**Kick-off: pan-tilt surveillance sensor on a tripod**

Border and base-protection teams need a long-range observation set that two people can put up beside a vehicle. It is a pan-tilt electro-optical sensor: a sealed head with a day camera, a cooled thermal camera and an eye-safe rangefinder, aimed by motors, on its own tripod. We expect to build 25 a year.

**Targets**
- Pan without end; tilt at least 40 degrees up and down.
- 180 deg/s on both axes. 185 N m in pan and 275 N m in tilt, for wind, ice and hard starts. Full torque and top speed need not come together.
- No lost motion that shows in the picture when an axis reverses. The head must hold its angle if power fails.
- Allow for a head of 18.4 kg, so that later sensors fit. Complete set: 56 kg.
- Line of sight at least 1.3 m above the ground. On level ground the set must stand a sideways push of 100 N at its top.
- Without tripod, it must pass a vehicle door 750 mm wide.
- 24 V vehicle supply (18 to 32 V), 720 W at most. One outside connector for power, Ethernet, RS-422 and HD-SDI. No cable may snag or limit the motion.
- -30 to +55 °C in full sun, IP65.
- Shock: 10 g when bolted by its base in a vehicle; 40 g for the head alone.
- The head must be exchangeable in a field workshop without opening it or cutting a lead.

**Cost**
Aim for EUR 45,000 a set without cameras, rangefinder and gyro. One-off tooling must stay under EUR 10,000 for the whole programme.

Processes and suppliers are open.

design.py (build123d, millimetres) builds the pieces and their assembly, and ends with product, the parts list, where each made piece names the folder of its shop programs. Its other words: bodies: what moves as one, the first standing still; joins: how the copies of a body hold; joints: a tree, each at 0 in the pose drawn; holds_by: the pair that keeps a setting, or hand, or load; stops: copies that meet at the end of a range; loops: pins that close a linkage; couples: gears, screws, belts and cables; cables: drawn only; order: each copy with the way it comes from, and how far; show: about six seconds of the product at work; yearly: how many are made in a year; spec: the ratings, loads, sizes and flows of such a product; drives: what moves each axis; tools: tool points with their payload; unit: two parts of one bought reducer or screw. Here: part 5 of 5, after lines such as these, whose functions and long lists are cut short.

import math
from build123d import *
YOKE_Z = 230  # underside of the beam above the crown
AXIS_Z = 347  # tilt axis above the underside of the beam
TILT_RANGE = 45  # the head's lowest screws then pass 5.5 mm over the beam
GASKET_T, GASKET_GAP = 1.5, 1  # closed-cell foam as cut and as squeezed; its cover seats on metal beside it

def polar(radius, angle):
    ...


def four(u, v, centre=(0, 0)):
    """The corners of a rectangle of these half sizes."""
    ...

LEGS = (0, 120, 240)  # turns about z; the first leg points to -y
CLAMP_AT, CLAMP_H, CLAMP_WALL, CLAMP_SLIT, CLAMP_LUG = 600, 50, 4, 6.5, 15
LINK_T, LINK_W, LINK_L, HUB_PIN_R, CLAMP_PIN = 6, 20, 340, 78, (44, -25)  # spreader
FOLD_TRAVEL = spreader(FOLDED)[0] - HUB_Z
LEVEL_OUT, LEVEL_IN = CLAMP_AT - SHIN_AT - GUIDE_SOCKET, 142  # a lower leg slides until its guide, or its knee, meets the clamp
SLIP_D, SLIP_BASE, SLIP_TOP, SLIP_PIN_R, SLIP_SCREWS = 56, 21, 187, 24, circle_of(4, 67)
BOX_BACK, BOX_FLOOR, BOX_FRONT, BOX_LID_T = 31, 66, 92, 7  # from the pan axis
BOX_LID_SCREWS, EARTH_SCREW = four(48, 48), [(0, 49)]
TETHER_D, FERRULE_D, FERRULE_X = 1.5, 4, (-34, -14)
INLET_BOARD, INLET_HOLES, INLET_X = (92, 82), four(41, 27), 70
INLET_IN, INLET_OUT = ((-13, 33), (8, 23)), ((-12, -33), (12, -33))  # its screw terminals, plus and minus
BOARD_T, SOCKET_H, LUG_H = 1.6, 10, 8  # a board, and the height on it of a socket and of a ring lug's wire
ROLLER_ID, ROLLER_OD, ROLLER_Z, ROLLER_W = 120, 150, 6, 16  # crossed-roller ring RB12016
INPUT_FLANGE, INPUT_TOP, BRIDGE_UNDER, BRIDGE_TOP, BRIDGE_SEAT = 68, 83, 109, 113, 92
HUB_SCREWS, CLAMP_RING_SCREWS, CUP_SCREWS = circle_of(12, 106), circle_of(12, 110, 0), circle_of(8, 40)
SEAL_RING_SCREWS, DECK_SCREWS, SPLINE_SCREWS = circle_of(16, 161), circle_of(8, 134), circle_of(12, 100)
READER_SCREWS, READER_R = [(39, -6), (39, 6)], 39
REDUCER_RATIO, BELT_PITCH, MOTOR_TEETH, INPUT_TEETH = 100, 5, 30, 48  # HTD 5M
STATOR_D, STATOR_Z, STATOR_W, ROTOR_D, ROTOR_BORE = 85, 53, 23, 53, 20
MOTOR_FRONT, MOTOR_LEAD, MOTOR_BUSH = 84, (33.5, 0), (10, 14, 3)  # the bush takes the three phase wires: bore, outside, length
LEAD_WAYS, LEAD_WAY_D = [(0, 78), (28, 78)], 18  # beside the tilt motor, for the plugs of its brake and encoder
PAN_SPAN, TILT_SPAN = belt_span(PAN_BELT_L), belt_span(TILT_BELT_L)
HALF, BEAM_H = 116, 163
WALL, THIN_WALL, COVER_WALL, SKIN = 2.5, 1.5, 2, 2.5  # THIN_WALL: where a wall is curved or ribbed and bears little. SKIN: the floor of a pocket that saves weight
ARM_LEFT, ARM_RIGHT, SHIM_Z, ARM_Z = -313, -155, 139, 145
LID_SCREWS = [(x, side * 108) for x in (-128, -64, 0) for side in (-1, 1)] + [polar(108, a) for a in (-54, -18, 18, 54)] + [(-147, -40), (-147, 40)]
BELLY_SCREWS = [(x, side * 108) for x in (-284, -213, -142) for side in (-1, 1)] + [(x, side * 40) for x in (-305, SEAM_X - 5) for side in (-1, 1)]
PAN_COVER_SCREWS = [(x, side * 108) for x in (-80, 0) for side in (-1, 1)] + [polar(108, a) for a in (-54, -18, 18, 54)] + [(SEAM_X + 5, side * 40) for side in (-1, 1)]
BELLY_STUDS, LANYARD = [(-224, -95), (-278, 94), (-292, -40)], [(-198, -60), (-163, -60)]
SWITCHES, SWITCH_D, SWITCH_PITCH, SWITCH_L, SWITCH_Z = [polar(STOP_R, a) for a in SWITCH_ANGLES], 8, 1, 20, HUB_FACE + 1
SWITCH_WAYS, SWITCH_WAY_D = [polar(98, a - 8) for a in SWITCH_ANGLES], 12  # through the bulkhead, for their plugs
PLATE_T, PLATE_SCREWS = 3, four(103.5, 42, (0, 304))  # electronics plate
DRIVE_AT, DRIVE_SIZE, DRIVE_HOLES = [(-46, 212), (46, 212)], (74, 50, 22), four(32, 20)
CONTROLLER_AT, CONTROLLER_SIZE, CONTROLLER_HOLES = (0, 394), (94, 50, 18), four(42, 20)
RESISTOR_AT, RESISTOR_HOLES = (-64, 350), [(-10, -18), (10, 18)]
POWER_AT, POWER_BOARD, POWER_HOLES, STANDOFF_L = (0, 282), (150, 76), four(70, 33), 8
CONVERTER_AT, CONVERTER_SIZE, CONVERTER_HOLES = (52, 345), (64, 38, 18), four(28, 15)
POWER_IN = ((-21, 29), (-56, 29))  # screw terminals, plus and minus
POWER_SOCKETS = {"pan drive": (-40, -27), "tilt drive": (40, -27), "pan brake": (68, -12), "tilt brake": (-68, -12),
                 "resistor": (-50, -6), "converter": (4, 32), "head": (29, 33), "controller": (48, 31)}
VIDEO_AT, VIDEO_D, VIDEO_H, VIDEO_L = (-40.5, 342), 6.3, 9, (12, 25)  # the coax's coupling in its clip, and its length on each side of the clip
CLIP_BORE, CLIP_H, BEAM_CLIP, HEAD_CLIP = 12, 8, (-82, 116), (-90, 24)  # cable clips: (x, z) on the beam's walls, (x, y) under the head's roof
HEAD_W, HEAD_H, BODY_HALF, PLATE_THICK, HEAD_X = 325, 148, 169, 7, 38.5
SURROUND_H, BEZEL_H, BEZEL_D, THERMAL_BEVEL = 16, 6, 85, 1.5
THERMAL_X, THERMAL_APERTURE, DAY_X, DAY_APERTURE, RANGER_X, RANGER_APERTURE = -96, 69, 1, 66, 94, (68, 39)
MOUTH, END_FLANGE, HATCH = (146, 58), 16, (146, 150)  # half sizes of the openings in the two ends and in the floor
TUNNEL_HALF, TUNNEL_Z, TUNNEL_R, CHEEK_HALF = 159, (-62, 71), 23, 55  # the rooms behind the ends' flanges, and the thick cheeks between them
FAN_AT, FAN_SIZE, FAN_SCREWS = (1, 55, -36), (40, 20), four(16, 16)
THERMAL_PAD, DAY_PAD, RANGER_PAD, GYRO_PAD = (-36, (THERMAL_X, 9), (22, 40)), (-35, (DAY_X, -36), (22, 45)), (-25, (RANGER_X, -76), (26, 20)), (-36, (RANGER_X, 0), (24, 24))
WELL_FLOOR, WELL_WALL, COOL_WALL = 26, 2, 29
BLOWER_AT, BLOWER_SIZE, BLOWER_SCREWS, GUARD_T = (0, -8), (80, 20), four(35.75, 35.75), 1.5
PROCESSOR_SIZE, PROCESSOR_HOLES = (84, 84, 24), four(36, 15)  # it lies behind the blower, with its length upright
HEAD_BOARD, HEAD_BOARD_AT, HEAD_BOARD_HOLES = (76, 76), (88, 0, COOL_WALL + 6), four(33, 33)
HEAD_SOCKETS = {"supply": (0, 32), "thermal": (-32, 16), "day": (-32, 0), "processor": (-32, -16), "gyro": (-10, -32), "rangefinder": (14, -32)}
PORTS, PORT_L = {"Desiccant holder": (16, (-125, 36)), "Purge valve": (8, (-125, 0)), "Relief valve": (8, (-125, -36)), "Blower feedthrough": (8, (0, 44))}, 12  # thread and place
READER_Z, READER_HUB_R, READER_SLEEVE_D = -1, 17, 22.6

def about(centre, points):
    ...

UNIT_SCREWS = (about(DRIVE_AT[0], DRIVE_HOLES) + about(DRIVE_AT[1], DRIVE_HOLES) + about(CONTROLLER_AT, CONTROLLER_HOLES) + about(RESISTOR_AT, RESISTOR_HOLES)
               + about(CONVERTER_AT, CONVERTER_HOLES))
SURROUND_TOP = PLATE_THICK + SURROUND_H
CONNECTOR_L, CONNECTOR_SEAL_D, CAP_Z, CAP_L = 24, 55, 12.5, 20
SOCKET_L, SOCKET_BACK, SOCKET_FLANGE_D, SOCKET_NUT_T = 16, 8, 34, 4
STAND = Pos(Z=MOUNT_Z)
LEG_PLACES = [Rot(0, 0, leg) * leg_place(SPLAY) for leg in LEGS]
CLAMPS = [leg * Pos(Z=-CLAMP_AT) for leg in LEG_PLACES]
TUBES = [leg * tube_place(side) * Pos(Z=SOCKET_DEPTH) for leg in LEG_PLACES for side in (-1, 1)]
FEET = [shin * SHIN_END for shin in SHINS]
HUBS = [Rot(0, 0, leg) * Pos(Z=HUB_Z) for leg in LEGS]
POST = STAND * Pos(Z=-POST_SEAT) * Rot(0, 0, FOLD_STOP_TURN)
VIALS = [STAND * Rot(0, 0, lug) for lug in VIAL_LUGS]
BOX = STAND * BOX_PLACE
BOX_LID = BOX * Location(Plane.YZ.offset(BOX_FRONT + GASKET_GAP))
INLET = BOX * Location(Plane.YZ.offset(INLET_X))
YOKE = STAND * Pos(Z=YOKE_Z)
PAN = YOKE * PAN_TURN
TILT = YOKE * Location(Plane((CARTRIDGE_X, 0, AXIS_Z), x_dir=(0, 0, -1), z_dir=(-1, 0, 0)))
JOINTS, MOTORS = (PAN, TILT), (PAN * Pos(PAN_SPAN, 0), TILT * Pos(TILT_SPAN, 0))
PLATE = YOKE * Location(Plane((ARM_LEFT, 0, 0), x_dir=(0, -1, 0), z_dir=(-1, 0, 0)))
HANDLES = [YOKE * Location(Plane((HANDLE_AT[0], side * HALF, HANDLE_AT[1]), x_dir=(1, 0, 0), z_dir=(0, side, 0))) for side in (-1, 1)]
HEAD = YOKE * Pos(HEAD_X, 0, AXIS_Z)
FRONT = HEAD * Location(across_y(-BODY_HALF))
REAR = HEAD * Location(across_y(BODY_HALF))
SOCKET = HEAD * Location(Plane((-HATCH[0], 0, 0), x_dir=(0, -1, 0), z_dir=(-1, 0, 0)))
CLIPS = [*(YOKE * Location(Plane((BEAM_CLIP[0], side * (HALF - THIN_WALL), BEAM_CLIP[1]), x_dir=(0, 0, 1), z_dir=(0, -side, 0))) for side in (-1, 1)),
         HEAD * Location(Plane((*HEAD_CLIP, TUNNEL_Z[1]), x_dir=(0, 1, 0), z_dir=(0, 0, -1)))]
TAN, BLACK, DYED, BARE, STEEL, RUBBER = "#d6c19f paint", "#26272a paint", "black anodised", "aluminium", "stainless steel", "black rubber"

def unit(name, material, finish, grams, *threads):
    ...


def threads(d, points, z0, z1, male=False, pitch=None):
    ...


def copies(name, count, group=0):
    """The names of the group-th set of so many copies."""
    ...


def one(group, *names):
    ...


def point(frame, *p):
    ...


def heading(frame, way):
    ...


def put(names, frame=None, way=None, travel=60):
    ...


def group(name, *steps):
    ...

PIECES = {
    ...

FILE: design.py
    "Gyro": unit("two-axis fibre-optic gyro, 12 V 4 W", "aluminium", "#b8352b paint", 300, threads(4, four(*GYRO_PAD[2]), 0, 8)),
    "Video processor": unit("FPGA video processor 12 V 15 W, HD-SDI and Ethernet", "aluminium", "#2b4f8a paint", 240),
}


def output_side(k):
    """What turns with the hub of cartridge k (0 pan, 1 tilt)."""
    return (one(k, "Output hub", "Clamp ring", "Crossed roller inner", "Flexspline", "Tube bearing outer", "Encoder ring")
            + copies("Clamp ring screw", len(CLAMP_RING_SCREWS), k) + copies("Flexspline screw", 8, k) + copies("Hub dowel", 2, k))


def housing_side(k):
    return (one(k, "Bearing housing", "Seal ring", "Crossed roller outer", "Lip seal", "Cartridge O-ring", "Seal ring O-ring", "Circular spline", "Input housing", "Tube bridge", "Cable tube",
                "Tube bearing inner", "Reader arm", "Read head", "Reader arm screw", "Reader key", "Bridge screw", "Spline dowel", "Motor housing", "Motor bush", "End bell",
                "Wave washer", "Stator", "Brake body", "Motor encoder")
            + [name for piece, count in (("Input bearing outer", 2), ("Motor bearing outer", 2), ("Seal ring screw", len(SEAL_RING_SCREWS)), ("Spline screw", len(SPLINE_SCREWS)), ("Deck screw", 8), ("Bridge dowel", 2),
                                         ("Deck dowel", 2), ("Tube screw", 3), ("Read head screw", 2), ("End bell screw", 4), ("Brake screw", 3),
                                         ("Motor encoder screw", 2), ("Motor washer", 4), ("Motor screw", 4)) for name in copies(piece, count, k)])


def input_side(k):
    return one(k, "Input shaft", "Wave generator", "Input pulley", "Input pulley screw") + copies("Input bearing inner", 2, k) + copies("Wave generator screw", 4, k)


def rotor_side(k):
    return one(k, "Motor shaft", "Rotor", "Brake disc", "Motor encoder disc", "Encoder disc screw", "Motor pulley", "Motor pulley screw") + copies("Motor bearing inner", 2, k)


def upper_leg(k):
    return one(k, "Leg yoke", "Leg clamp", "Clamp lever", "Link screw", "Link nut") + copies("Leg tube", 2, k) + copies("Leg tube plug", 2, k)


def lower_leg(k):
    return one(k, "Lower leg", "Leg guide", "Leg guide screw", "Leg guide nut", "Foot", "Rubber foot")


def all_of(*counted):
    return [name for piece, count in counted for name in copies(piece, count)]


YOKE_BODY = (housing_side(0) + housing_side(1)
             + one(0, "Beam", "Lid gasket", "Beam lid", "Underside gasket", "Underside cover", "Breather", "Pan gasket", "Pan cover", "Pan ring", "Arm shim", "Drive arm", "Barrel ring",
                   "Electronics plate", "Grommet", "Motion controller", "Braking resistor", "Power board", "Cover gasket", "Side cover", "Support arm", "Idler seal", "Idler bearing outer", "Idler cap",
                   "Idler O-ring", "Pan belt", "Tilt belt", "Slip ring rotor", "Converter", "Video clip", "Video jack", "Video plug")
             + all_of(("Beam lid screw", len(LID_SCREWS)), ("Underside screw", len(BELLY_SCREWS)), ("Pan ring screw", 6), ("Arm dowel", 1), ("Arm diamond pin", 1), ("Arm screw", 6),
                      ("Accessory nut", 3), ("Accessory screw", 3), ("Lanyard nut", 2), ("Lanyard screw", 2), ("Cable clip", 2), ("Pan cover screw", len(PAN_COVER_SCREWS)),
                      ("Barrel ring screw", 6), ("Plate screw", 4), ("Servo drive", 2), ("Unit screw", len(UNIT_SCREWS)), ("Standoff", 4), ("Power board screw", 4),
                      ("Cover screw", 10), ("Support dowel", 2), ("Support screw", 4), ("Idler cap screw", 4), ("Limit switch", 3), ("Switch nut", 3),
                      ("Strap handle", 2), ("Handle screw", 4)))
HEAD_BODY = (output_side(1)
             + one(0, "Drive disc", "Head disc", "Head body", "Trunnion", "Idler washer", "Idler screw", "Idler bearing inner", "Front plate", "Rear panel", "Thermal window",
                   "Day window", "Rangefinder window", *PORTS, "Panel O-ring", "Bottom panel", "Sensor bench", "Thermal camera", "Day camera", "Rangefinder",
                   "Gyro", "Video processor", "Head board", "Thermal pad", "Fan", "Blower", "Blower guard", "Heat strap", "Desiccant O-ring", "Head feedthrough", "Feedthrough O-ring", "Feedthrough nut")
             + ["Cable clip-3", "Flange O-ring-3", "Flange O-ring-4", "Flange O-ring-5"]
             + all_of(("Fan screw", 4), ("Drive disc screw", 12), ("Disc dowel", 1), ("Disc diamond pin", 1), ("Head disc screw", 8), ("Head fixing screw", 8), ("Trunnion screw", 4), ("End O-ring", 2), ("End plate screw", 20),
                      ("Window O-ring", 2), ("Window retainer", 2), ("Retainer screw", 8), ("Panel screw", 16), ("Isolator", 4), ("Isolator ring", 4), ("Isolator screw", 4),
                      ("Camera screw", 12), ("Rangefinder screw", 4), ("Processor screw", 4), ("Head board screw", 4), ("Stop buffer", 4), ("Head dowel", 2), ("Sensor dowel", 4), ("Sensor diamond pin", 4),
                      ("Strap screw", 2), ("Strap wall screw", 2), ("Port O-ring", 3), ("Cooling fins", 2), ("Blower screw", 4)))
SPREADER_BODY = ["Spreader hub-1", "Clamp lever-4", *copies("Link screw", 3, 1), *copies("Link nut", 3, 1)]


def drive_joins(k):
    joins = [[*one(k, a, b), how] for a, b, how in (("Stator", "Motor housing", "glue"), ("Rotor", "Motor shaft", "glue"), ("Encoder ring", "Output hub", "glue"),
                                                    ("Lip seal", "Seal ring", "press"), ("Tube bearing outer", "Output hub", "press"), ("Tube bearing inner", "Cable tube", "press"),
                                                    ("Reader arm", "Cable tube", "clamp"), ("Reader key", "Reader arm", "press"), ("Motor bush", "Motor housing", "press"),
                                                    ("Spline dowel", "Bearing housing", "press"))]
    joins += [[name, f"Input shaft-{k + 1}", "press"] for name in copies("Input bearing inner", 2, k)]
    joins += [[name, f"Input housing-{k + 1}", "glue"] for name in copies("Input bearing outer", 2, k)]
    joins += [[name, *one(k, host), "press"] for dowel, host in (("Hub dowel", "Output hub"), ("Bridge dowel", "Input housing"), ("Deck dowel", "Bearing housing"))
              for name in copies(dowel, 2, k)]
    joins += [[copies("Motor bearing outer", 2, k)[1], f"Motor housing-{k + 1}", "press"]]
    return joins + [[name, f"Motor shaft-{k + 1}", "press"] for name in copies("Motor bearing inner", 2, k)]


def leg_joins(k):
    return ([[tube, socket, "glue"] for tube in copies("Leg tube", 2, k) for socket in one(k, "Leg yoke", "Leg clamp")]
            + [[*one(k, "Foot", "Lower leg"), "glue"]]
            + [[plug, tube, "press"] for plug, tube in zip(copies("Leg tube plug", 2, k), copies("Leg tube", 2, k))])


JOINS = (drive_joins(0) + drive_joins(1) + leg_joins(0) + leg_joins(1) + leg_joins(2)
         + [[*one(0, a, b), how] for a, b, how in (("Centre tube", "Crown", "glue"), ("Centre tube plug", "Centre tube", "glue"), ("Label", "Connector box", "glue"),
                                                   ("Rangefinder window", "Front plate", "glue"), ("Idler seal", "Support arm", "press"), ("Breather", "Underside cover", "glue"),
                                                   ("Grommet", "Electronics plate", "press"), ("Box grommet", "Connector box", "press"), ("Connector box", "Column", "glue"), ("Pan ring", "Pan cover", "glue"),
                                                   ("Video clip", "Electronics plate", "glue"), ("Video jack", "Video clip", "clamp"), ("Thermal pad", "Rear panel", "glue"))]
         + [[*one(0, a, b), "glue"] for a, b in (("Arm shim", "Beam"), ("Arm shim", "Drive arm"), ("Barrel ring", "Drive arm"))]
         + [[clip, host, "glue"] for clip, host in zip(copies("Cable clip", 3), ("Beam-1", "Beam-1", "Head body-1"))]
         + [[name, host, "glue"] for piece, count, host in (("Spirit level", 2, "Crown-1"), ("Stop buffer", 4, "Drive disc-1"), ("Cooling fins", 2, "Rear panel-1")) for name in copies(piece, count)]
         # The clinch nuts are pressed in wet, with sealant under their flanges
         + [[name, "Underside cover-1", "glue"] for name in all_of(("Accessory nut", 3), ("Lanyard nut", 2))]
         + [[name, host, "press"] for piece, count, host in (("Arm dowel", 1, "Beam-1"), ("Arm diamond pin", 1, "Beam-1"), ("Support dowel", 2, "Beam-1"),
                                                                 ("Disc dowel", 1, "Drive disc-1"), ("Disc diamond pin", 1, "Drive disc-1"), ("Standoff", 4, "Electronics plate-1"),
                                                                 ("Head dowel", 2, "Head body-1"), ("Sensor dowel", 4, "Sensor bench-1"), ("Sensor diamond pin", 4, "Sensor bench-1"),
                                                                 ("Accessory nut", 3, "Underside cover-1"), ("Lanyard nut", 2, "Underside cover-1"))
            for name in copies(piece, count)])


# ---------------------------------------------------------------- order of assembly
def bearing(name, number):
    return [f"{name} inner-{number}", f"{name} outer-{number}"]


def servo_steps(k):
    m = MOTORS[k]
    rotor = group(f"rotor {k + 1}", put(one(k, "Motor shaft")), put(one(k, "Rotor"), m, "-z", 90), put(bearing("Motor bearing", 2 * k + 1), m, "-z"),
                  put(bearing("Motor bearing", 2 * k + 2), m, "+z"))
    return group(f"servo {k + 1}", put(one(k, "Motor housing")), put(one(k, "Motor bush"), m, "+z"), put(one(k, "Stator"), m, "-z"), rotor, put([f"@rotor {k + 1}"], m, "-z", 90),
                 put(one(k, "Wave washer"), m, "-z"), put(one(k, "End bell"), m, "-z"), put(copies("End bell screw", 4, k), m, "-z"),
                 put(one(k, "Brake body", "Brake disc"), m, "-z"), put(copies("Brake screw", 3, k), m, "-z"),
                 put(one(k, "Motor encoder", "Motor encoder disc"), m, "-z"), put(copies("Motor encoder screw", 2, k), m, "-z"), put(one(k, "Encoder disc screw"), m, "-x"))


def input_steps(k):
    """Pressed together on the bench, where the wave generator stands on the anvil."""
    j = JOINTS[k]
    housing = group(f"input housing {k + 1}", put(one(k, "Input housing")), put(copies("Bridge dowel", 2, k), j, "+z"))
    return group(f"input {k + 1}", put(one(k, "Wave generator")), put(one(k, "Input shaft"), j, "+z"), put(copies("Wave generator screw", 4, k), j, "+z"),
                 put(bearing("Input bearing", 2 * k + 1), j, "+z"), housing, put([f"@input housing {k + 1}"], j, "+z"), put(bearing("Input bearing", 2 * k + 2), j, "+z"))


def cartridge_steps(k):
    j = JOINTS[k]
    return group(f"cartridge {k + 1}", put(one(k, "Output hub")), put(copies("Hub dowel", 2, k), j, "-z"), put(bearing("Crossed roller", k + 1), j, "+z"), put(one(k, "Clamp ring"), j, "+z"),
                 put(copies("Clamp ring screw", len(CLAMP_RING_SCREWS), k), j, "+z"), put(bearing("Tube bearing", k + 1), j, "-z"), put(one(k, "Encoder ring"), j, "-z"), put(one(k, "Bearing housing"), j, "+z"),
                 put(one(k, "Cartridge O-ring", "Seal ring O-ring"), j, "-z"), put(one(k, "Seal ring"), j, "-z"), put(copies("Seal ring screw", len(SEAL_RING_SCREWS), k), j, "-z"), put(one(k, "Lip seal"), j, "-z"),
                 put(copies("Deck dowel", 2, k) + one(k, "Spline dowel"), j, "+z"),
                 put(one(k, "Circular spline", "Flexspline"), j, "+z"), put(copies("Flexspline screw", 8, k), j, "-z"), input_steps(k), put([f"@input {k + 1}"], j, "+z"),
                 put(copies("Spline screw", len(SPLINE_SCREWS), k), j, "+z", 80), put(one(k, "Input pulley"), j, "+z"), put(one(k, "Input pulley screw"), j, "+x", 80))


def drive_steps(k):
    j, m = JOINTS[k], MOTORS[k]
    reader = group(f"reader {k + 1}", put(one(k, "Reader arm")), put(one(k, "Reader key"), j, "+x"), put(one(k, "Read head"), j, "+z"), put(copies("Read head screw", 2, k), j, "-z"))
    motor = servo_steps(k)
    motor["steps"] += [put(one(k, "Motor pulley"), m, "+z"), put(one(k, "Motor pulley screw"), m, "+x", 80)]
    return [cartridge_steps(k), put([f"@cartridge {k + 1}"], j, "-z", 120), put(copies("Deck screw", 8, k), j, "+z", 150), motor, put([f"@servo {k + 1}"], m, "+z", 170),
            put(copies("Motor washer", 4, k), m, "+z", 130), put(copies("Motor screw", 4, k), m, "+z", 130), put(one(k, "Cable tube"), j, "+z", 190),
            put(one(k, "Tube bridge"), j, "+z", 110), put(one(k, "Bridge screw"), j, "+z", 110), put(copies("Tube screw", 3, k), j, "+z", 70), {"put": [("Pan belt-1", "Tilt belt-1")[k]], "in_place": "threaded"},
            reader, put([f"@reader {k + 1}"], j, "-z"), put(one(k, "Reader arm screw"), j, "+x", 40), put([f"Flange O-ring-{k + 2}"], j, "-z")]


def leg_steps(k):
    leg, tubes = LEG_PLACES[k], copies("Leg tube", 2, k)
    shin = group(f"lower leg {k + 1}", put(one(k, "Lower leg")), put(one(k, "Foot"), FEET[k], "-z"), put(one(k, "Rubber foot"), FEET[k], "-z"))
    guide = {"put": one(k, "Leg guide"), "path": [[round(reach * v, 3) for v in heading(leg, way)] for way, reach in (("+z", 30), ("+x", 60), ("-y", 90))]}
    return [group(f"leg {k + 1}", put(one(k, "Leg yoke")), put(tubes[:1], TUBES[2 * k], "-z"), put(one(k, "Leg clamp"), TUBES[2 * k], "-z", 80), shin, put([f"@lower leg {k + 1}"], leg, "-z", 260),
                  put(one(k, "Clamp lever"), leg, "+x", 35), guide, put(one(k, "Leg guide screw"), leg, "+y", 80), put(one(k, "Leg guide nut"), leg, "-y"),
                  put(tubes[1:], TUBES[2 * k + 1], "-z", 640), *(put([f"Leg tube plug-{2 * k + n + 1}"], TUBES[2 * k + n], "-z") for n in (0, 1))),
            put([f"@leg {k + 1}"], leg, "-z", 120), put(copies("Thrust washer", 2, k), leg, "+z", 90),
            *(put([f"{piece}-{2 * k + n}"], leg, way, 110) for piece in ("Hinge sleeve", "Hinge washer", "Hinge screw") for n, way in ((1, "-x"), (2, "+x"))),
            put(one(k, "Spreader link"), STAND, "-z"), put([f"Link screw-{k + 1}", f"Link screw-{k + 4}"], leg, "+x", 35), put([f"Link nut-{k + 1}", f"Link nut-{k + 4}"], leg, "-x", 20)]

def step(name, frame, way, travel=60, count=1):
    return put(copies(name, count), frame, way, travel)


PEDESTAL_STEPS = group(
    "pedestal", put(["Column-1"]), step("Adapter disc", STAND, "-z"), step("Flange screw", STAND, "-z", count=6), step("Flange O-ring", STAND, "+z"), step("Collar", STAND, "+z", 80),
    step("Connector box", BOX, "+x", 90), step("Box screw", BOX, "+x", count=2), step("Box nut", BOX, "-x", 20, 2), step("Label", BOX, "-y"), step("Box grommet", BOX, "+x"), step("Inlet board", BOX, "+x"),
    step("Inlet board screw", BOX, "+x", count=4))
# The box and the beam are shut last, when the slip ring's leads are in. Their ring lugs and plugs are 10 mm across at most, and pass the tube one after another
CLOSING_STEPS = [step("Box gasket", BOX, "+x"),
                 group("box lid", put(["Connector-1"]), step("Connector O-ring", BOX, "+x"), step("Box lid", BOX, "+x"), step("Jam nut", BOX, "+x"), step("Connector cap", BOX, "+x")),
                 put(["@box lid"], BOX, "+x"), step("Box lid screw", BOX, "+x", count=4), step("Earth screw", BOX, "+x"), step("Tether ferrule", BOX, "+x"),
                 step("Lid gasket", YOKE, "+z"), step("Beam lid", YOKE, "+z", 50), step("Beam lid screw", YOKE, "+z", 40, len(LID_SCREWS))]
BENCH_STEPS = group(
    "bench", put(["Sensor bench-1"]), put(all_of(("Sensor dowel", 4), ("Sensor diamond pin", 4)), HEAD, "+z"),
    step("Isolator", HEAD, "+z", count=4), step("Isolator ring", HEAD, "-z", count=4),
    put(one(0, "Thermal camera", "Day camera", "Rangefinder", "Gyro", "Fan"), HEAD, "+z"),
    put(all_of(("Camera screw", 12), ("Rangefinder screw", 4)), HEAD, "-z"), step("Fan screw", HEAD, "+z", 90, 4))
REAR_STEPS = group(
    "rear", put(["Rear panel-1"]), step("Cooling fins", REAR, "-z", count=2), put(all_of(("Port O-ring", 3), ("Desiccant O-ring", 1)), REAR, "-z"), put(one(0, *PORTS), REAR, "-z", 90),
    step("Blower", REAR, "-z"), step("Blower guard", REAR, "-z"), step("Blower screw", REAR, "-z", count=4), step("Thermal pad", REAR, "+z"),
    put(one(0, "Video processor", "Head board", "Heat strap"), REAR, "+z"), put(all_of(("Processor screw", 4), ("Head board screw", 4), ("Strap wall screw", 2)), REAR, "+z", 90))
FRONT_STEPS = group(
    "front", put(["Front plate-1"]), step("Window O-ring", FRONT, "-z", count=2), put(one(0, "Thermal window", "Day window", "Rangefinder window"), FRONT, "-z"),
    step("Window retainer", FRONT, "-z", count=2), step("Retainer screw", FRONT, "-z", count=8))
HEAD_STEPS = group(
    "head", put(["Head body-1"]), put(["Cable clip-3"], HEAD, "-z", 30), step("Head dowel", HEAD, "-x", count=2),
    group("feedthrough", put(["Head feedthrough-1"]), step("Feedthrough O-ring", SOCKET, "+z")), put(["@feedthrough"], SOCKET, "-z"), step("Feedthrough nut", SOCKET, "+z"),
    group("head disc", put(["Head disc-1"]), put(["Flange O-ring-4"], HEAD, "-x"), put(["Flange O-ring-5"], HEAD, "+x")), put(["@head disc"], HEAD, "-x"), step("Head disc screw", HEAD, "-x", count=8),
    step("Trunnion", HEAD, "+x"), step("Trunnion screw", HEAD, "+x", count=4), BENCH_STEPS, {"put": ["@bench"], "path": [[0, 0, 6], [0, -350, 0]]},
    step("Isolator screw", HEAD, "-z", count=4), put(["End O-ring-1"], FRONT, "+z"), FRONT_STEPS, put(["@front"], FRONT, "+z"), put(copies("End plate screw", 10, 0), FRONT, "+z"),
    put(["End O-ring-2"], REAR, "-z"), REAR_STEPS, put(["@rear"], REAR, "-z", 130), put(copies("End plate screw", 10, 1), REAR, "-z"), step("Strap screw", HEAD, "-z", count=2),
    step("Panel O-ring", HEAD, "-z"), step("Bottom panel", HEAD, "-z"), step("Panel screw", HEAD, "-z", count=16))
ELECTRONICS_STEPS = group(
    "electronics", put(["Electronics plate-1"]), step("Standoff", PLATE, "-z", count=4), step("Grommet", PLATE, "+z"),
    put(all_of(("Servo drive", 2), ("Motion controller", 1), ("Braking resistor", 1), ("Converter", 1), ("Video clip", 1)), PLATE, "+z"),
    step("Unit screw", PLATE, "+z", count=len(UNIT_SCREWS)), step("Power board", PLATE, "+z"), step("Power board screw", PLATE, "+z", count=4))
UNIT_STEPS = group(
    "unit", put(["Beam-1"]), *(put([f"Cable clip-{k + 1}"], CLIPS[k], "+z", 30) for k in (0, 1)),
    *(each for k, side in enumerate(HANDLES) for each in (put([f"Strap handle-{k + 1}"], side, "+z"), put(copies("Handle screw", 2, k), side, "+z"))), *drive_steps(0), put(["Arm dowel-1", "Arm diamond pin-1"], YOKE, "+z"), step("Arm shim", YOKE, "+z"),
    group("arm", put(["Drive arm-1"]), *drive_steps(1),
          group("barrel ring", put(["Barrel ring-1"]), step("Limit switch", YOKE, "-x", count=3), step("Switch nut", YOKE, "-x", count=3)),
          put(["@barrel ring"], YOKE, "+x"), step("Barrel ring screw", YOKE, "+x", count=6),
          group("drive disc", put(["Drive disc-1"]), step("Stop buffer", YOKE, "-x", count=4), put(["Disc dowel-1", "Disc diamond pin-1"], YOKE, "+x")),
          put(["@drive disc"], YOKE, "+x"), step("Drive disc screw", YOKE, "+x", count=12)),
    put(["@arm"], YOKE, "+z"), step("Arm screw", YOKE, "-z", 170, 6), put(one(0, "Underside gasket", "Pan gasket"), YOKE, "-z"),
    group("pan cover", put(["Pan cover-1"]), step("Pan ring", YOKE, "-z"), step("Pan ring screw", YOKE, "+z", count=6)),
    put(["@pan cover"], YOKE, "-z"), step("Pan cover screw", YOKE, "-z", count=len(PAN_COVER_SCREWS)),
    PEDESTAL_STEPS, put(["@pedestal"], STAND, "-z"), step("Column screw", STAND, "-z", 260, 12),
    group("slip ring", put(["Column floor-1"]), put(["Flange O-ring-6"], STAND, "+z"), put(one(0, "Slip ring body", "Slip ring rotor"), STAND, "+z"), step("Slip ring screw", STAND, "+z", 240, 4)),
    put(["@slip ring"], STAND, "-z", 250), step("Floor screw", STAND, "-z", count=6), *CLOSING_STEPS,
    group("underside", put(["Underside cover-1"]), put(all_of(("Accessory nut", 3), ("Lanyard nut", 2), ("Breather", 1)), YOKE, "+z"), put(all_of(("Accessory screw", 3), ("Lanyard screw", 2)), YOKE, "-z")),
    put(["@underside"], YOKE, "-z"), step("Underside screw", YOKE, "-z", count=len(BELLY_SCREWS)),
    ELECTRONICS_STEPS, put(["@electronics"], YOKE, "-x"), step("Plate screw", YOKE, "-x", count=4), step("Video jack", YOKE, "-x"),
    # The head's three leads are drawn through the tilt tube as it comes in, and are plugged in on the electronics plate
    HEAD_STEPS, put(["@head"], YOKE, "+x"), step("Head fixing screw", YOKE, "+x", 350, 8), {"put": ["Video plug-1"], "path": [[0, 0, 6], [-40, 0, 0]]},
    step("Support dowel", YOKE, "+x", count=2),
    group("support", put(["Support arm-1"]), step("Idler seal", YOKE, "-x")), put(["@support"], YOKE, "+x"), step("Support screw", YOKE, "+x", 140, 4),
    put(bearing("Idler bearing", 1), YOKE, "+x"), step("Idler washer", YOKE, "+x"), step("Idler screw", YOKE, "+x"),
    group("idler cap", put(["Idler cap-1"]), step("Idler O-ring", YOKE, "-x")), put(["@idler cap"], YOKE, "+x"), step("Idler cap screw", YOKE, "+x", count=4),
    step("Cover gasket", YOKE, "-x"), step("Side cover", YOKE, "-x", 80), step("Cover screw", YOKE, "-x", 130, 10))
POST_STEPS = group("post", put(["Centre tube-1"]), step("Fold stop screw", POST, "+y"), step("Fold stop nut", POST, "-y", 20))
# Each base screw comes in between two legs, and then up into the crown
BASE_WAYS = [[[0, 0, -200], [*(round(v, 1) for v in polar(400, leg - 90 + side * 60)), 0]] for leg in LEGS for side in (-1, 1)]
ORDER = [put(["Crown-1"]), *(put(one(k, "Spirit level"), lug, "-y") for k, lug in enumerate(VIALS)), POST_STEPS, put(["@post"], STAND, "-z"), step("Spreader hub", STAND, "-z", 80),
         step("Centre tube plug", STAND, "-z"), *leg_steps(0), *leg_steps(1), *leg_steps(2), put(["Clamp lever-4"], STAND, "+x", 35),
         UNIT_STEPS, put(["@unit"], STAND, "+z"), *({"put": one(k, "Base screw"), "path": way} for k, way in enumerate(BASE_WAYS)), step("Lock screw", STAND, "+z", 50)]


# ---------------------------------------------------------------- cables
def cable(d, finish, *stretches, bend=3.2):
    """Each stretch is (body, frame, corner, corner, ...); the corners are rounded to so many diameters."""
    corners = [(body, Vector(point(frame, *p))) for body, frame, *places in stretches for p in places]
    ways = [(b - a).normalized() for (_, a), (_, b) in zip(corners, corners[1:])]
    through = [(*corners[0], ways[0])]
    for (body, corner), before, after in zip(corners[1:], ways, ways[1:]):
        back = bend * d * math.tan(math.radians(before.get_angle(after)) / 2)
        through += [(body, corner - before * back, before), (body, corner + after * back, after)][:2 if back > 0.01 else 1]
    return {"d": d, "finish": finish, "through": [[body, [round(v, 2) for v in p], [round(v, 4) for v in way]] for body, p, way in through + [(*corners[-1], ways[-1])]]}


def jumper(d, finish, body, frame, start, end, height):
    """A lead that rises from one socket to this height and comes down into another."""
    return cable(d, finish, (body, frame, start, (*start[:2], height), (*end[:2], height), end))


RED, DATA, SIGNAL, MOTOR_CABLE = "#b3261e plastic", "#2f6db3 plastic", "#6d7075 plastic", "#d9731a plastic"
POWER_PLUG = {name: (POWER_AT[0] + x, POWER_AT[1] + y, STANDOFF_L + BOARD_T + SOCKET_H) for name, (x, y) in POWER_SOCKETS.items()}
LANE, LEAD_LANE, COAX_LANE = 3.6, 5.5, 5.2  # off the middle of a cable tube: power and data, the read head's lead, and the video
MAIN, HEAVY, FEED, COAX = 5.6, 4.5, 3.6, 2.5  # single cores of 10, 6 and 4 mm2 in ETFE for 150 C; RG179
POLES = ((-1, RED), (1, RUBBER))
CONNECTOR_BACK, SLIP_BLOCK, LUG_Z = BOX_FRONT + GASKET_GAP - 6 - INLET_X, 34 - INLET_X, BOARD_T + LUG_H
GYRO_PLUG = (*GYRO_PAD[1], GYRO_PAD[0] + 42)


def drive_plug(k, u, side):
    """On drive k; its upper row takes supply and commands, its lower row motor and encoder. u counts away from the plate's middle."""
    return DRIVE_AT[k][0] + math.copysign(1, DRIVE_AT[k][0]) * u, DRIVE_AT[k][1] + side * 16, PLATE_T + DRIVE_SIZE[2]


def controller_plug(u, side):
    return CONTROLLER_AT[0] + u, CONTROLLER_AT[1] + side * 16, PLATE_T + CONTROLLER_SIZE[2]


def down_to(plug, height):
    return (*plug[:2], height), plug


def processor_plug(side, z):
    """In the head's coordinates, in its left or its right row."""
    return BLOWER_AT[0] + side * 33, BODY_HALF - COOL_WALL - PROCESSOR_SIZE[2], z


def head_plug(name):
    x, z = about(HEAD_BOARD_AT, [HEAD_SOCKETS[name]])[0]
    return x, BODY_HALF - HEAD_BOARD_AT[2] - BOARD_T - SOCKET_H, z


def back_to(plug, y):
    """Into a socket on the rear panel, from so far ahead."""
    return (plug[0], y, plug[2]), plug


def video_end(side):
    """Down to the coax's coupling and into its lower or its upper end."""
    (x, y), z, reach = VIDEO_AT, PLATE_T + VIDEO_H, VIDEO_L[side > 0]
    return (x, y + side * (reach + 8.5), 66), (x, y + side * (reach + 8.5), z), (x, y + side * reach, z)


def along_beam(y, lane, start=SLIP_TOP + 12 - YOKE_Z, drop=0):
    """Up the pan tube, through a clip on the wall that keeps it off the belt, and past the motor to the window in the beam's end."""
    (x, z), wall = BEAM_CLIP, math.copysign(HALF - THIN_WALL - CLIP_H, y)
    return ("yoke", YOKE, (*lane, start), (*lane, 146), (-20, 0.6 * wall, 140 - drop), (x + 28, wall, z - drop), (x - 24, wall, z - drop), (-165, y, z), (ARM_LEFT + 10, y, z))


def read_head_lead(joint):
    return "yoke", joint, (READER_R - 6, 0, READER_Z), (READER_R - 6, 0, -23), (LEAD_LANE, 0, -23), (LEAD_LANE, 0, 0)


def up_tilt_tube(lane):
    """Through the plate's grommet and the tilt tube, where it twists, to the head's feedthrough."""
    return ("yoke", TILT, (*lane, BRIDGE_TOP)), ("head", SOCKET, (lane[1], -lane[0], SOCKET_L))


def to_head(d, finish, start, lane):
    return cable(d, finish, ("yoke", PLATE, start, (*start[:2], 50), (lane, AXIS_Z, 50)), *up_tilt_tube((0, lane)))


def in_head(d, finish, y, lane, *rest):
    """From the rim of the feedthrough up the cheek, and over the thermal camera through a clip under the roof; lane is its place in the clip."""
    x, clip = SOCKET_BACK / 2 - HATCH[0], (HEAD_CLIP[1] + lane[0], TUNNEL_Z[1] - CLIP_H + lane[1])
    return cable(d, finish, ("head", HEAD, (x, y, math.sqrt(SOCKET_FLANGE_D**2 / 4 - y**2)), (x, *clip), (rest[0][0], *clip), *rest))


def box_lead(k):
    """From a terminal of the inlet board to the connector, in a loop that lets the lid be lifted."""
    (x, y), turn, end = INLET_IN[k], (45, 38)[k], ((12, -21), (14, -13))[k]
    return (x, y, LUG_Z), (turn, y, 14), (turn, end[1] - 4, 14), (*end, CONNECTOR_BACK - 2)


def round_slip_ring(lane, level):
    """Through the box's grommet and once round the slip ring, so that it or the lid can be drawn out."""
    front, back, block = SLIP_BLOCK + 6, -INLET_X - 41, SLIP_BLOCK - 3
    return (*lane, front), (41, level, front), (41, level, back), (-41, level, back), (-41, level, block), (-13, level, block)


def phase_wire(k, n):
    """One of the three from motor k through its bush to its drive."""
    x, y = about(MOTOR_LEAD, [polar(2.6, 120 * n)])[0]
    start = "yoke", MOTORS[k], (x, y, STATOR_Z + STATOR_W + 4)
    if k:
        return cable(HEAVY, MOTOR_CABLE, start, ("yoke", PLATE, (y, AXIS_Z - TILT_SPAN - x, 52 - 6 * n), *down_to(drive_plug(k, -4 - 6 * n, -1), 52 - 6 * n)))
    return cable(HEAVY, MOTOR_CABLE, (*start, (x, y, 108)), ("yoke", PLATE, (5 * n, 108, 52), *down_to(drive_plug(k, -8 - 6 * n, -1), 52)))


def beside(plug, u, v=0):
    return plug[0] + u, plug[1] + v, plug[2]


def switch_lead(k):
    """From tilt switch k through the bulkhead, round the plate's edge and into the tilt drive's safety inputs."""
    (x, y), way, high = SWITCHES[k], SWITCH_WAYS[k], 64 + 3 * k
    edge = (way[1], AXIS_Z - way[0]) if k > 1 else (93, 320 + 8 * k)
    return cable(2.5, SIGNAL, ("yoke", TILT, (x, y, SWITCH_Z + SWITCH_L), (x, y, 20), (*way, 37), (*way, 60)),
                 ("yoke", PLATE, (*edge, -50), (*edge, high), *down_to(drive_plug(1, 3 * k - 9, 1), high)))


def fan_lead(finish, aside):
    plug = processor_plug(-1, FAN_AT[2] + 12 + aside)
    return cable(1.5, finish, ("head", HEAD, (FAN_AT[0] - FAN_SIZE[0] / 2, FAN_AT[1], plug[2]), *back_to(plug, FAN_AT[1])))


def blower_lead():
    """Two cores in one sheath, potted into the feedthrough: the stretch outside and the stretch inside."""
    (port, level), top, plug = PORTS["Blower feedthrough"][1], BLOWER_AT[1] + BLOWER_SIZE[0] / 2, processor_plug(1, -24)
    return [cable(3, RUBBER, ("head", REAR, (25, top, 6), (25, level, 6), (port, level, 6), (port, level, WELL_FLOOR - 8))),
            cable(3, RUBBER, ("head", HEAD, (port, BODY_HALF - WELL_FLOOR - 16, level), (port, 104, level), (12, 104, plug[2]), *back_to(plug, 104)))]


# Rails: the supply of 18 to 32 V gives 720 W at most, 30 A at 24 V and 40 A at 18. It runs in cores of 10 mm2 with ring lugs (plus M5, minus M4, so that they can't be swapped) from the
#   60 A connector through the inlet board's 60 A bolted fuse, reverse-polarity switch, clamp and filter and the 60 A slip ring to the power board. From there:
#   as it comes, through an ideal diode and the stop relay to the two drives: 25 A at 24 V, and 30 A at most. That is one motor's 400 W with 140 W to spare, and the controller shares it
#   out between the axes. Each drive has two cores of 4 mm2 a pole, one for each 23 A contact of its plug;
#   through a 15 A fuse to the converter, which bears the clamp's 53 V and makes a steady 24 V, 8 A: 4 A (6.3 at most) to the head, whose board makes 12 V, 3.6 A, and 1 A to the controller,
#   the stop loop, the relay's coil and the brakes. 5 V for each encoder comes from its drive or from the controller.
# Pan and tilt motor: their drive, three orange cores of 6 mm2, for 48 A at rated torque and 75 A for 2 s. Motor encoders: their drive, grey lead. Output read heads: controller, grey lead through the cable tube.
# Braking resistor: the power board's chopper, red lead. It takes 1800 W at 35 V, and the ideal diode keeps that voltage from converter and supply.
# Stop: the outside loop, with its lockable switch in the vehicle's cable, comes in the blue data cable and passes the controller's watchdog. It feeds the relay's coil, both brakes (a switch each on the power board, red lead) and, in the grey
#   leads, both drives' safe-torque-off inputs. The controller closes the relay once the drives are precharged, and won't start again if their voltage stays up after a stop.
#   Each of the three coils has a two-way suppressor diode, which runs its current down fast, so that a brake falls in after about 25 ms.
# Tilt switches: the tilt drive's safety inputs, a grey lead each. Too much speed past the slow zone's switch, or either final switch, cuts its torque and opens the stop loop at the watchdog;
#   a broken lead does the same. After a reset the drive only creeps back.
# Thermal camera (24 V), day camera, rangefinder, gyro and processor (12 V): head board, red leads. Each sensor has a blue lead to the processor, which fires and reads the rangefinder
#   and passes the gyro's rates on to the controller in the blue cable. Video: a black coax of its own from the processor to the connector, with a coupling on the electronics plate.
# The head's three leads are potted into its feedthrough, and end on the electronics plate in plugs that pass the tilt tube: Micro-Fit 7 x 8 for power, push-pull 9.5 for data, 7.5 for the coax.
#   With these and the slip ring's leads undone, head, plate, both belts and slip ring come off without a cut.
# Fan and blower: the processor's fan sockets, red and black leads. Processor and head board (21 W) lie on the rear panel, the board on a thermal pad. The bench's 59 W go there by the strap and, with the
#   nitrogen that the fan stirs, to all walls: 6.4 W/K, 9 K. Fins and blower (7 W/K) and the shell (4.3 W/K) pass on 80 W and 51 W of sun. The sensors stand 16 K over the air, 21 K in sun.
CABLES = [
    *(cable(MAIN, finish, ("frame", INLET, *box_lead(k))) for k, (_, finish) in enumerate(POLES)),
    *(cable(MAIN, finish, ("frame", INLET, (*INLET_OUT[k], LUG_Z), (*lane, LUG_Z + 4), *round_slip_ring(lane, 6 * k - 9))) for k, (finish, lane) in enumerate(((RED, (-2, -6.3)), (RUBBER, (2.5, -2.3))))),
    *(cable(d, finish, ("frame", INLET, (*lane, CONNECTOR_BACK), *round_slip_ring(lane, level))) for d, finish, lane, level in ((6, DATA, (-1.5, 2.7), 3.2), (COAX, RUBBER, (0, 7.8), 8))),
    *(cable(MAIN, finish, along_beam(62 + 3 * pole, (2.9 * pole, 3.9), drop=2.9 * pole),
            ("yoke", PLATE, (-3 * pole - 62, 116, 36), (-3 * pole - 62, 142, 62), *down_to((*about(POWER_AT, POWER_IN)[k], STANDOFF_L + LUG_Z), 62))) for k, (pole, finish) in enumerate(POLES)),
    cable(COAX, RUBBER, along_beam(-70, (COAX_LANE, 0), drop=-4.4), ("yoke", PLATE, (70, 116, 36), (70, 148, 66), *video_end(-1))),
    cable(COAX, RUBBER, ("yoke", PLATE, *video_end(1)[::-1], (0, AXIS_Z + COAX_LANE, 66)), *up_tilt_tube((-COAX_LANE, 0))),
    cable(6, DATA, along_beam(-62, (0, -LANE)), ("yoke", PLATE, (62, 116, 36), (62, 148, 72), *down_to(controller_plug(26, -1), 72))),
    cable(2, SIGNAL, read_head_lead(PAN), along_beam(-54, (-LEAD_LANE, 0), 20, 4.4), ("yoke", PLATE, (54, 116, 36), (54, 158, 80), *down_to(controller_plug(26, 1), 80))),
    cable(2, SIGNAL, read_head_lead(TILT), ("yoke", PLATE, (0, AXIS_Z - LEAD_LANE, 14), (14, AXIS_Z - LEAD_LANE, 34), *down_to(controller_plug(12, -1), 34))),
    *(phase_wire(k, n) for k in (0, 1) for n in (-1, 0, 1)),
    cable(3, SIGNAL, ("yoke", MOTORS[0], (21, 0, 10), (42, 0, 14), (36, -80, 22), (36, -80, 80)), ("yoke", PLATE, (-64, 84, -8), (-64, 84, 38), (-76, 120, 38), *down_to(drive_plug(0, 18, -1), 38))),
    cable(3, SIGNAL, ("yoke", MOTORS[1], (21, 0, 10), (44, 0, 10), (*LEAD_WAYS[1], 14), (*LEAD_WAYS[1], 70)), ("yoke", PLATE, (82, 177, 38), *down_to(drive_plug(1, 18, -1), 38))),
    cable(3, RED, ("yoke", MOTORS[0], (0, 32, 24), (0, 80, 24), (0, 80, 80)), ("yoke", PLATE, (64, 84, -8), (64, 84, 44), (76, 130, 44), *down_to(POWER_PLUG["pan brake"], 44))),
    cable(3, RED, ("yoke", MOTORS[1], (0, -32, 24), *((0, -LEAD_WAYS[0][1], z) for z in (24, 70)), (0, -92, 130)), ("yoke", PLATE, (-92, AXIS_Z - TILT_SPAN, 36), *down_to(POWER_PLUG["tilt brake"], 36))),
    *(jumper(FEED, finish, "yoke", PLATE, beside(POWER_PLUG[f"{name} drive"], 2.85 * pole, 2.85 * row), beside(drive_plug(k, 16, 1), 2.85 * pole, -2.85 * row), 44 + 2.85 * row)
      for k, name in enumerate(("pan", "tilt")) for pole, finish in POLES for row in (-1, 1)),
    jumper(6, RED, "yoke", PLATE, POWER_PLUG["converter"], (CONVERTER_AT[0], CONVERTER_AT[1] - 10, PLATE_T + CONVERTER_SIZE[2]), 44),
    *(switch_lead(k) for k in range(3)),
    *(jumper(4, SIGNAL, "yoke", PLATE, controller_plug(u, 1), drive_plug(k, -16, 1), 58) for k, u in enumerate((-26, 10))),
    jumper(4, RED, "yoke", PLATE, POWER_PLUG["controller"], controller_plug(-8, 1), 40),
    cable(6, RED, ("yoke", PLATE, *down_to(POWER_PLUG["resistor"], 44)[::-1], (-72, 311, 44), *down_to((RESISTOR_AT[0], RESISTOR_AT[1] + 14, PLATE_T + 15), 44))),
    to_head(5, RED, POWER_PLUG["head"], LANE),
    to_head(6, DATA, controller_plug(-28, -1), -LANE),
    in_head(5, RED, -5, (-3, 0), (60, 60, 63), *back_to(head_plug("supply"), 96)),
    in_head(6, DATA, 5, (2.9, 0), (-33, 60, 63), *back_to(processor_plug(-1, 9), 88)),
    in_head(COAX, RUBBER, -0.3, (-0.3, 4.2), (-24, 60, 64), *back_to(processor_plug(-1, 17), 100)),
    *(cable(3, finish, ("head", HEAD, *way)) for finish, way in (
        (RED, ((-88, 75, 24), (-88, 88, 24), (-40, 94, 36), (36, 94, 36), *back_to(head_plug("thermal"), 104))),
        (RED, ((8, 29, 24), (8, 60, 24), *back_to(head_plug("day"), 100))),
        (RED, ((100, -41, 14), (100, -28, 14), (116, 0, 14), (110, 60, 14), *back_to(head_plug("rangefinder"), 108))),
        (RED, (*down_to(beside(GYRO_PLUG, 4), 22)[::-1], (84, 60, 22), *back_to(head_plug("gyro"), 108))),
        (RED, (*back_to(head_plug("processor"), 102)[::-1], *back_to(processor_plug(1, head_plug("processor")[2]), 102))),
        (DATA, ((-104, 75, 24), (-104, 88, 24), (-60, 88, 20), *back_to(processor_plug(-1, 0), 100))),
        (DATA, ((-6, 29, 24), (-6, 60, 24), *back_to(processor_plug(-1, -10), 100))),
        (DATA, ((88, -41, 14), (88, -28, 14), (60, 0, 14), *back_to(processor_plug(1, 4), 98))),
        (DATA, (*down_to(beside(GYRO_PLUG, -4), 24)[::-1], *back_to(processor_plug(1, 16), 96))))),
    fan_lead(RED, -1), fan_lead(RUBBER, 1), *blower_lead(),

    # The loop under the beam, and the tether of the connector's cap
    cable(1.5, STEEL, ("yoke", YOKE, (*LANYARD[0], -1.5), (*LANYARD[0], -22), (*LANYARD[1], -22), (*LANYARD[1], -1.5)), bend=11.5),
    cable(TETHER_D, STEEL, ("frame", BOX_LID, (-2, 2, BOX_LID_T + CAP_Z + CAP_L + 3), (-23, 23, BOX_LID_T + CAP_Z + CAP_L + 3),
                            *((x, EARTH_SCREW[0][1], BOX_LID_T + FERRULE_D / 2) for x in (-46, -3.5)))),
]
AXES = (("pan", PAN), ("tilt", TILT))


def leg_joints(k):
    """A leg swings with its link as the hub slides; its lower leg slides for levelling."""
    leg, n = LEG_PLACES[k], k + 1
    return [{"name": f"leg {n}", "type": "hinge", "on": "frame", "moves": f"leg {n}", "at": point(leg, 0, 0, 0), "axis": heading(leg, "+x")},
            {"name": f"link {n}", "type": "hinge", "on": "spreader", "moves": f"link {n}", "at": point(HUBS[k], 0, -HUB_PIN_R, 0), "axis": heading(leg, "+x")},
            {"name": f"level {n}", "type": "slide", "on": f"leg {n}", "moves": f"lower leg {n}", "at": point(CLAMPS[k], 0, 0, -CLAMP_H / 2), "axis": heading(leg, "-z"),
             "range": [-LEVEL_IN, LEVEL_OUT], "holds_by": one(k, "Leg clamp", "Lower leg")}]


product = {
    "name": "Pan-tilt electro-optical surveillance sensor on its tripod",
    "yearly": 25,
    "pieces": PIECES,
    "bodies": {"frame": ["Crown-1", *output_side(0)], "yoke": YOKE_BODY, "head": HEAD_BODY,
               "pan input": input_side(0), "pan rotor": rotor_side(0), "tilt input": input_side(1), "tilt rotor": rotor_side(1), "spreader": SPREADER_BODY,
               **{f"{name} {k + 1}": members for k in range(3) for name, members in (("leg", upper_leg(k)), ("link", one(k, "Spreader link")), ("lower leg", lower_leg(k)))}},
    "joins": JOINS,
    "joints": [
        {"name": "pan", "type": "hinge", "on": "frame", "moves": "yoke", "at": point(PAN, 0, 0, ROLLER_Z), "axis": heading(PAN, "+z")},
        {"name": "tilt", "type": "hinge", "on": "yoke", "moves": "head", "at": point(TILT, 0, 0, ROLLER_Z), "axis": heading(TILT, "+z"), "range": [-TILT_RANGE, TILT_RANGE]},
        *({"name": f"{name} {part}", "type": "hinge", "on": "yoke", "moves": f"{name} {part}", "at": point(frame, 0, 0, STATOR_Z + 10), "axis": heading(frame, "+z")}
          for k, (name, joint) in enumerate(AXES) for part, frame in (("input", joint), ("rotor", MOTORS[k]))),
        {"name": "fold", "type": "slide", "on": "frame", "moves": "spreader", "at": point(HUBS[0], 0, 0, 0), "axis": [0, 0, 1], "range": [0, round(FOLD_TRAVEL, 2)],
         "holds_by": one(0, "Spreader hub", "Centre tube")},
        *leg_joints(0), *leg_joints(1), *leg_joints(2),
    ],
    "loops": [{"between": [f"link {k + 1}", f"leg {k + 1}"], "at": point(clamp, 0, *CLAMP_PIN), "axis": heading(clamp, "+x")} for k, clamp in enumerate(CLAMPS)],
    "stops": [{"joint": "fold", "at": 0, "between": one(0, "Spreader hub", "Centre tube plug")}, {"joint": "fold", "at": round(FOLD_TRAVEL, 2), "between": one(0, "Spreader hub", "Fold stop screw")},
              *({"joint": f"level {k + 1}", "at": end, "between": one(k, piece, "Leg clamp")} for k in range(3) for end, piece in ((LEVEL_OUT, "Leg guide"), (-LEVEL_IN, "Lower leg")))],
    "couples": [
        {"follows": "pan input", "drive": "pan", "ratio": REDUCER_RATIO, "between": one(0, "Wave generator", "Flexspline"), "unit": True},
        {"follows": "tilt input", "drive": "tilt", "ratio": -REDUCER_RATIO, "between": one(1, "Wave generator", "Flexspline"), "unit": True},
        {"follows": "pan rotor", "drive": "pan input", "between": one(0, "Motor pulley", "Input pulley"), "belt": "Pan belt-1"},
        {"follows": "tilt rotor", "drive": "tilt input", "between": one(1, "Motor pulley", "Input pulley"), "belt": "Tilt belt-1"},
    ],
    # 2.3 N m x 160 x 0.75 = 276 N m, which 400 W give up to 60 deg/s; 4800 rpm / 160 = 180 deg/s, with 95 N m.
    # Each drive's current is limited to its rating and peak; the reducer bears 433 N m, and the brake holds 480
    "drives": [{"joint": "pan", "by": one(0, "Stator", "Rotor"), "rated": 185, "peak": 300, "speed": 180, "brake": True},
               {"joint": "tilt", "by": one(1, "Stator", "Rotor"), "rated": 275, "peak": 430, "speed": 180, "brake": True}],
    # The rated payload is the head of 18.4 kg. With these sensors it weighs 15.5; a good 3 kg more are taken at the windows, where they ask most
    "tools": [{"on": "Front plate-1", "at": point(FRONT, DAY_X, 0, SURROUND_TOP + BEZEL_H), "payload_kg": 3.2}],
    "cables": CABLES,
    "order": ORDER,
    "show": [{"move": {"pan": -60, "tilt": 10}, "seconds": 1}, {"move": {"pan": 60, "tilt": -30}, "seconds": 1.5}, {"move": {"pan": 130, "tilt": 42}, "seconds": 1.2},
             {"move": {"pan": 360, "tilt": 0}, "seconds": 2.3}],
    "spec": {"grams": 18400 + 16100 + 21500, "volts": 24, "watts": 720, "ip": 65},
}
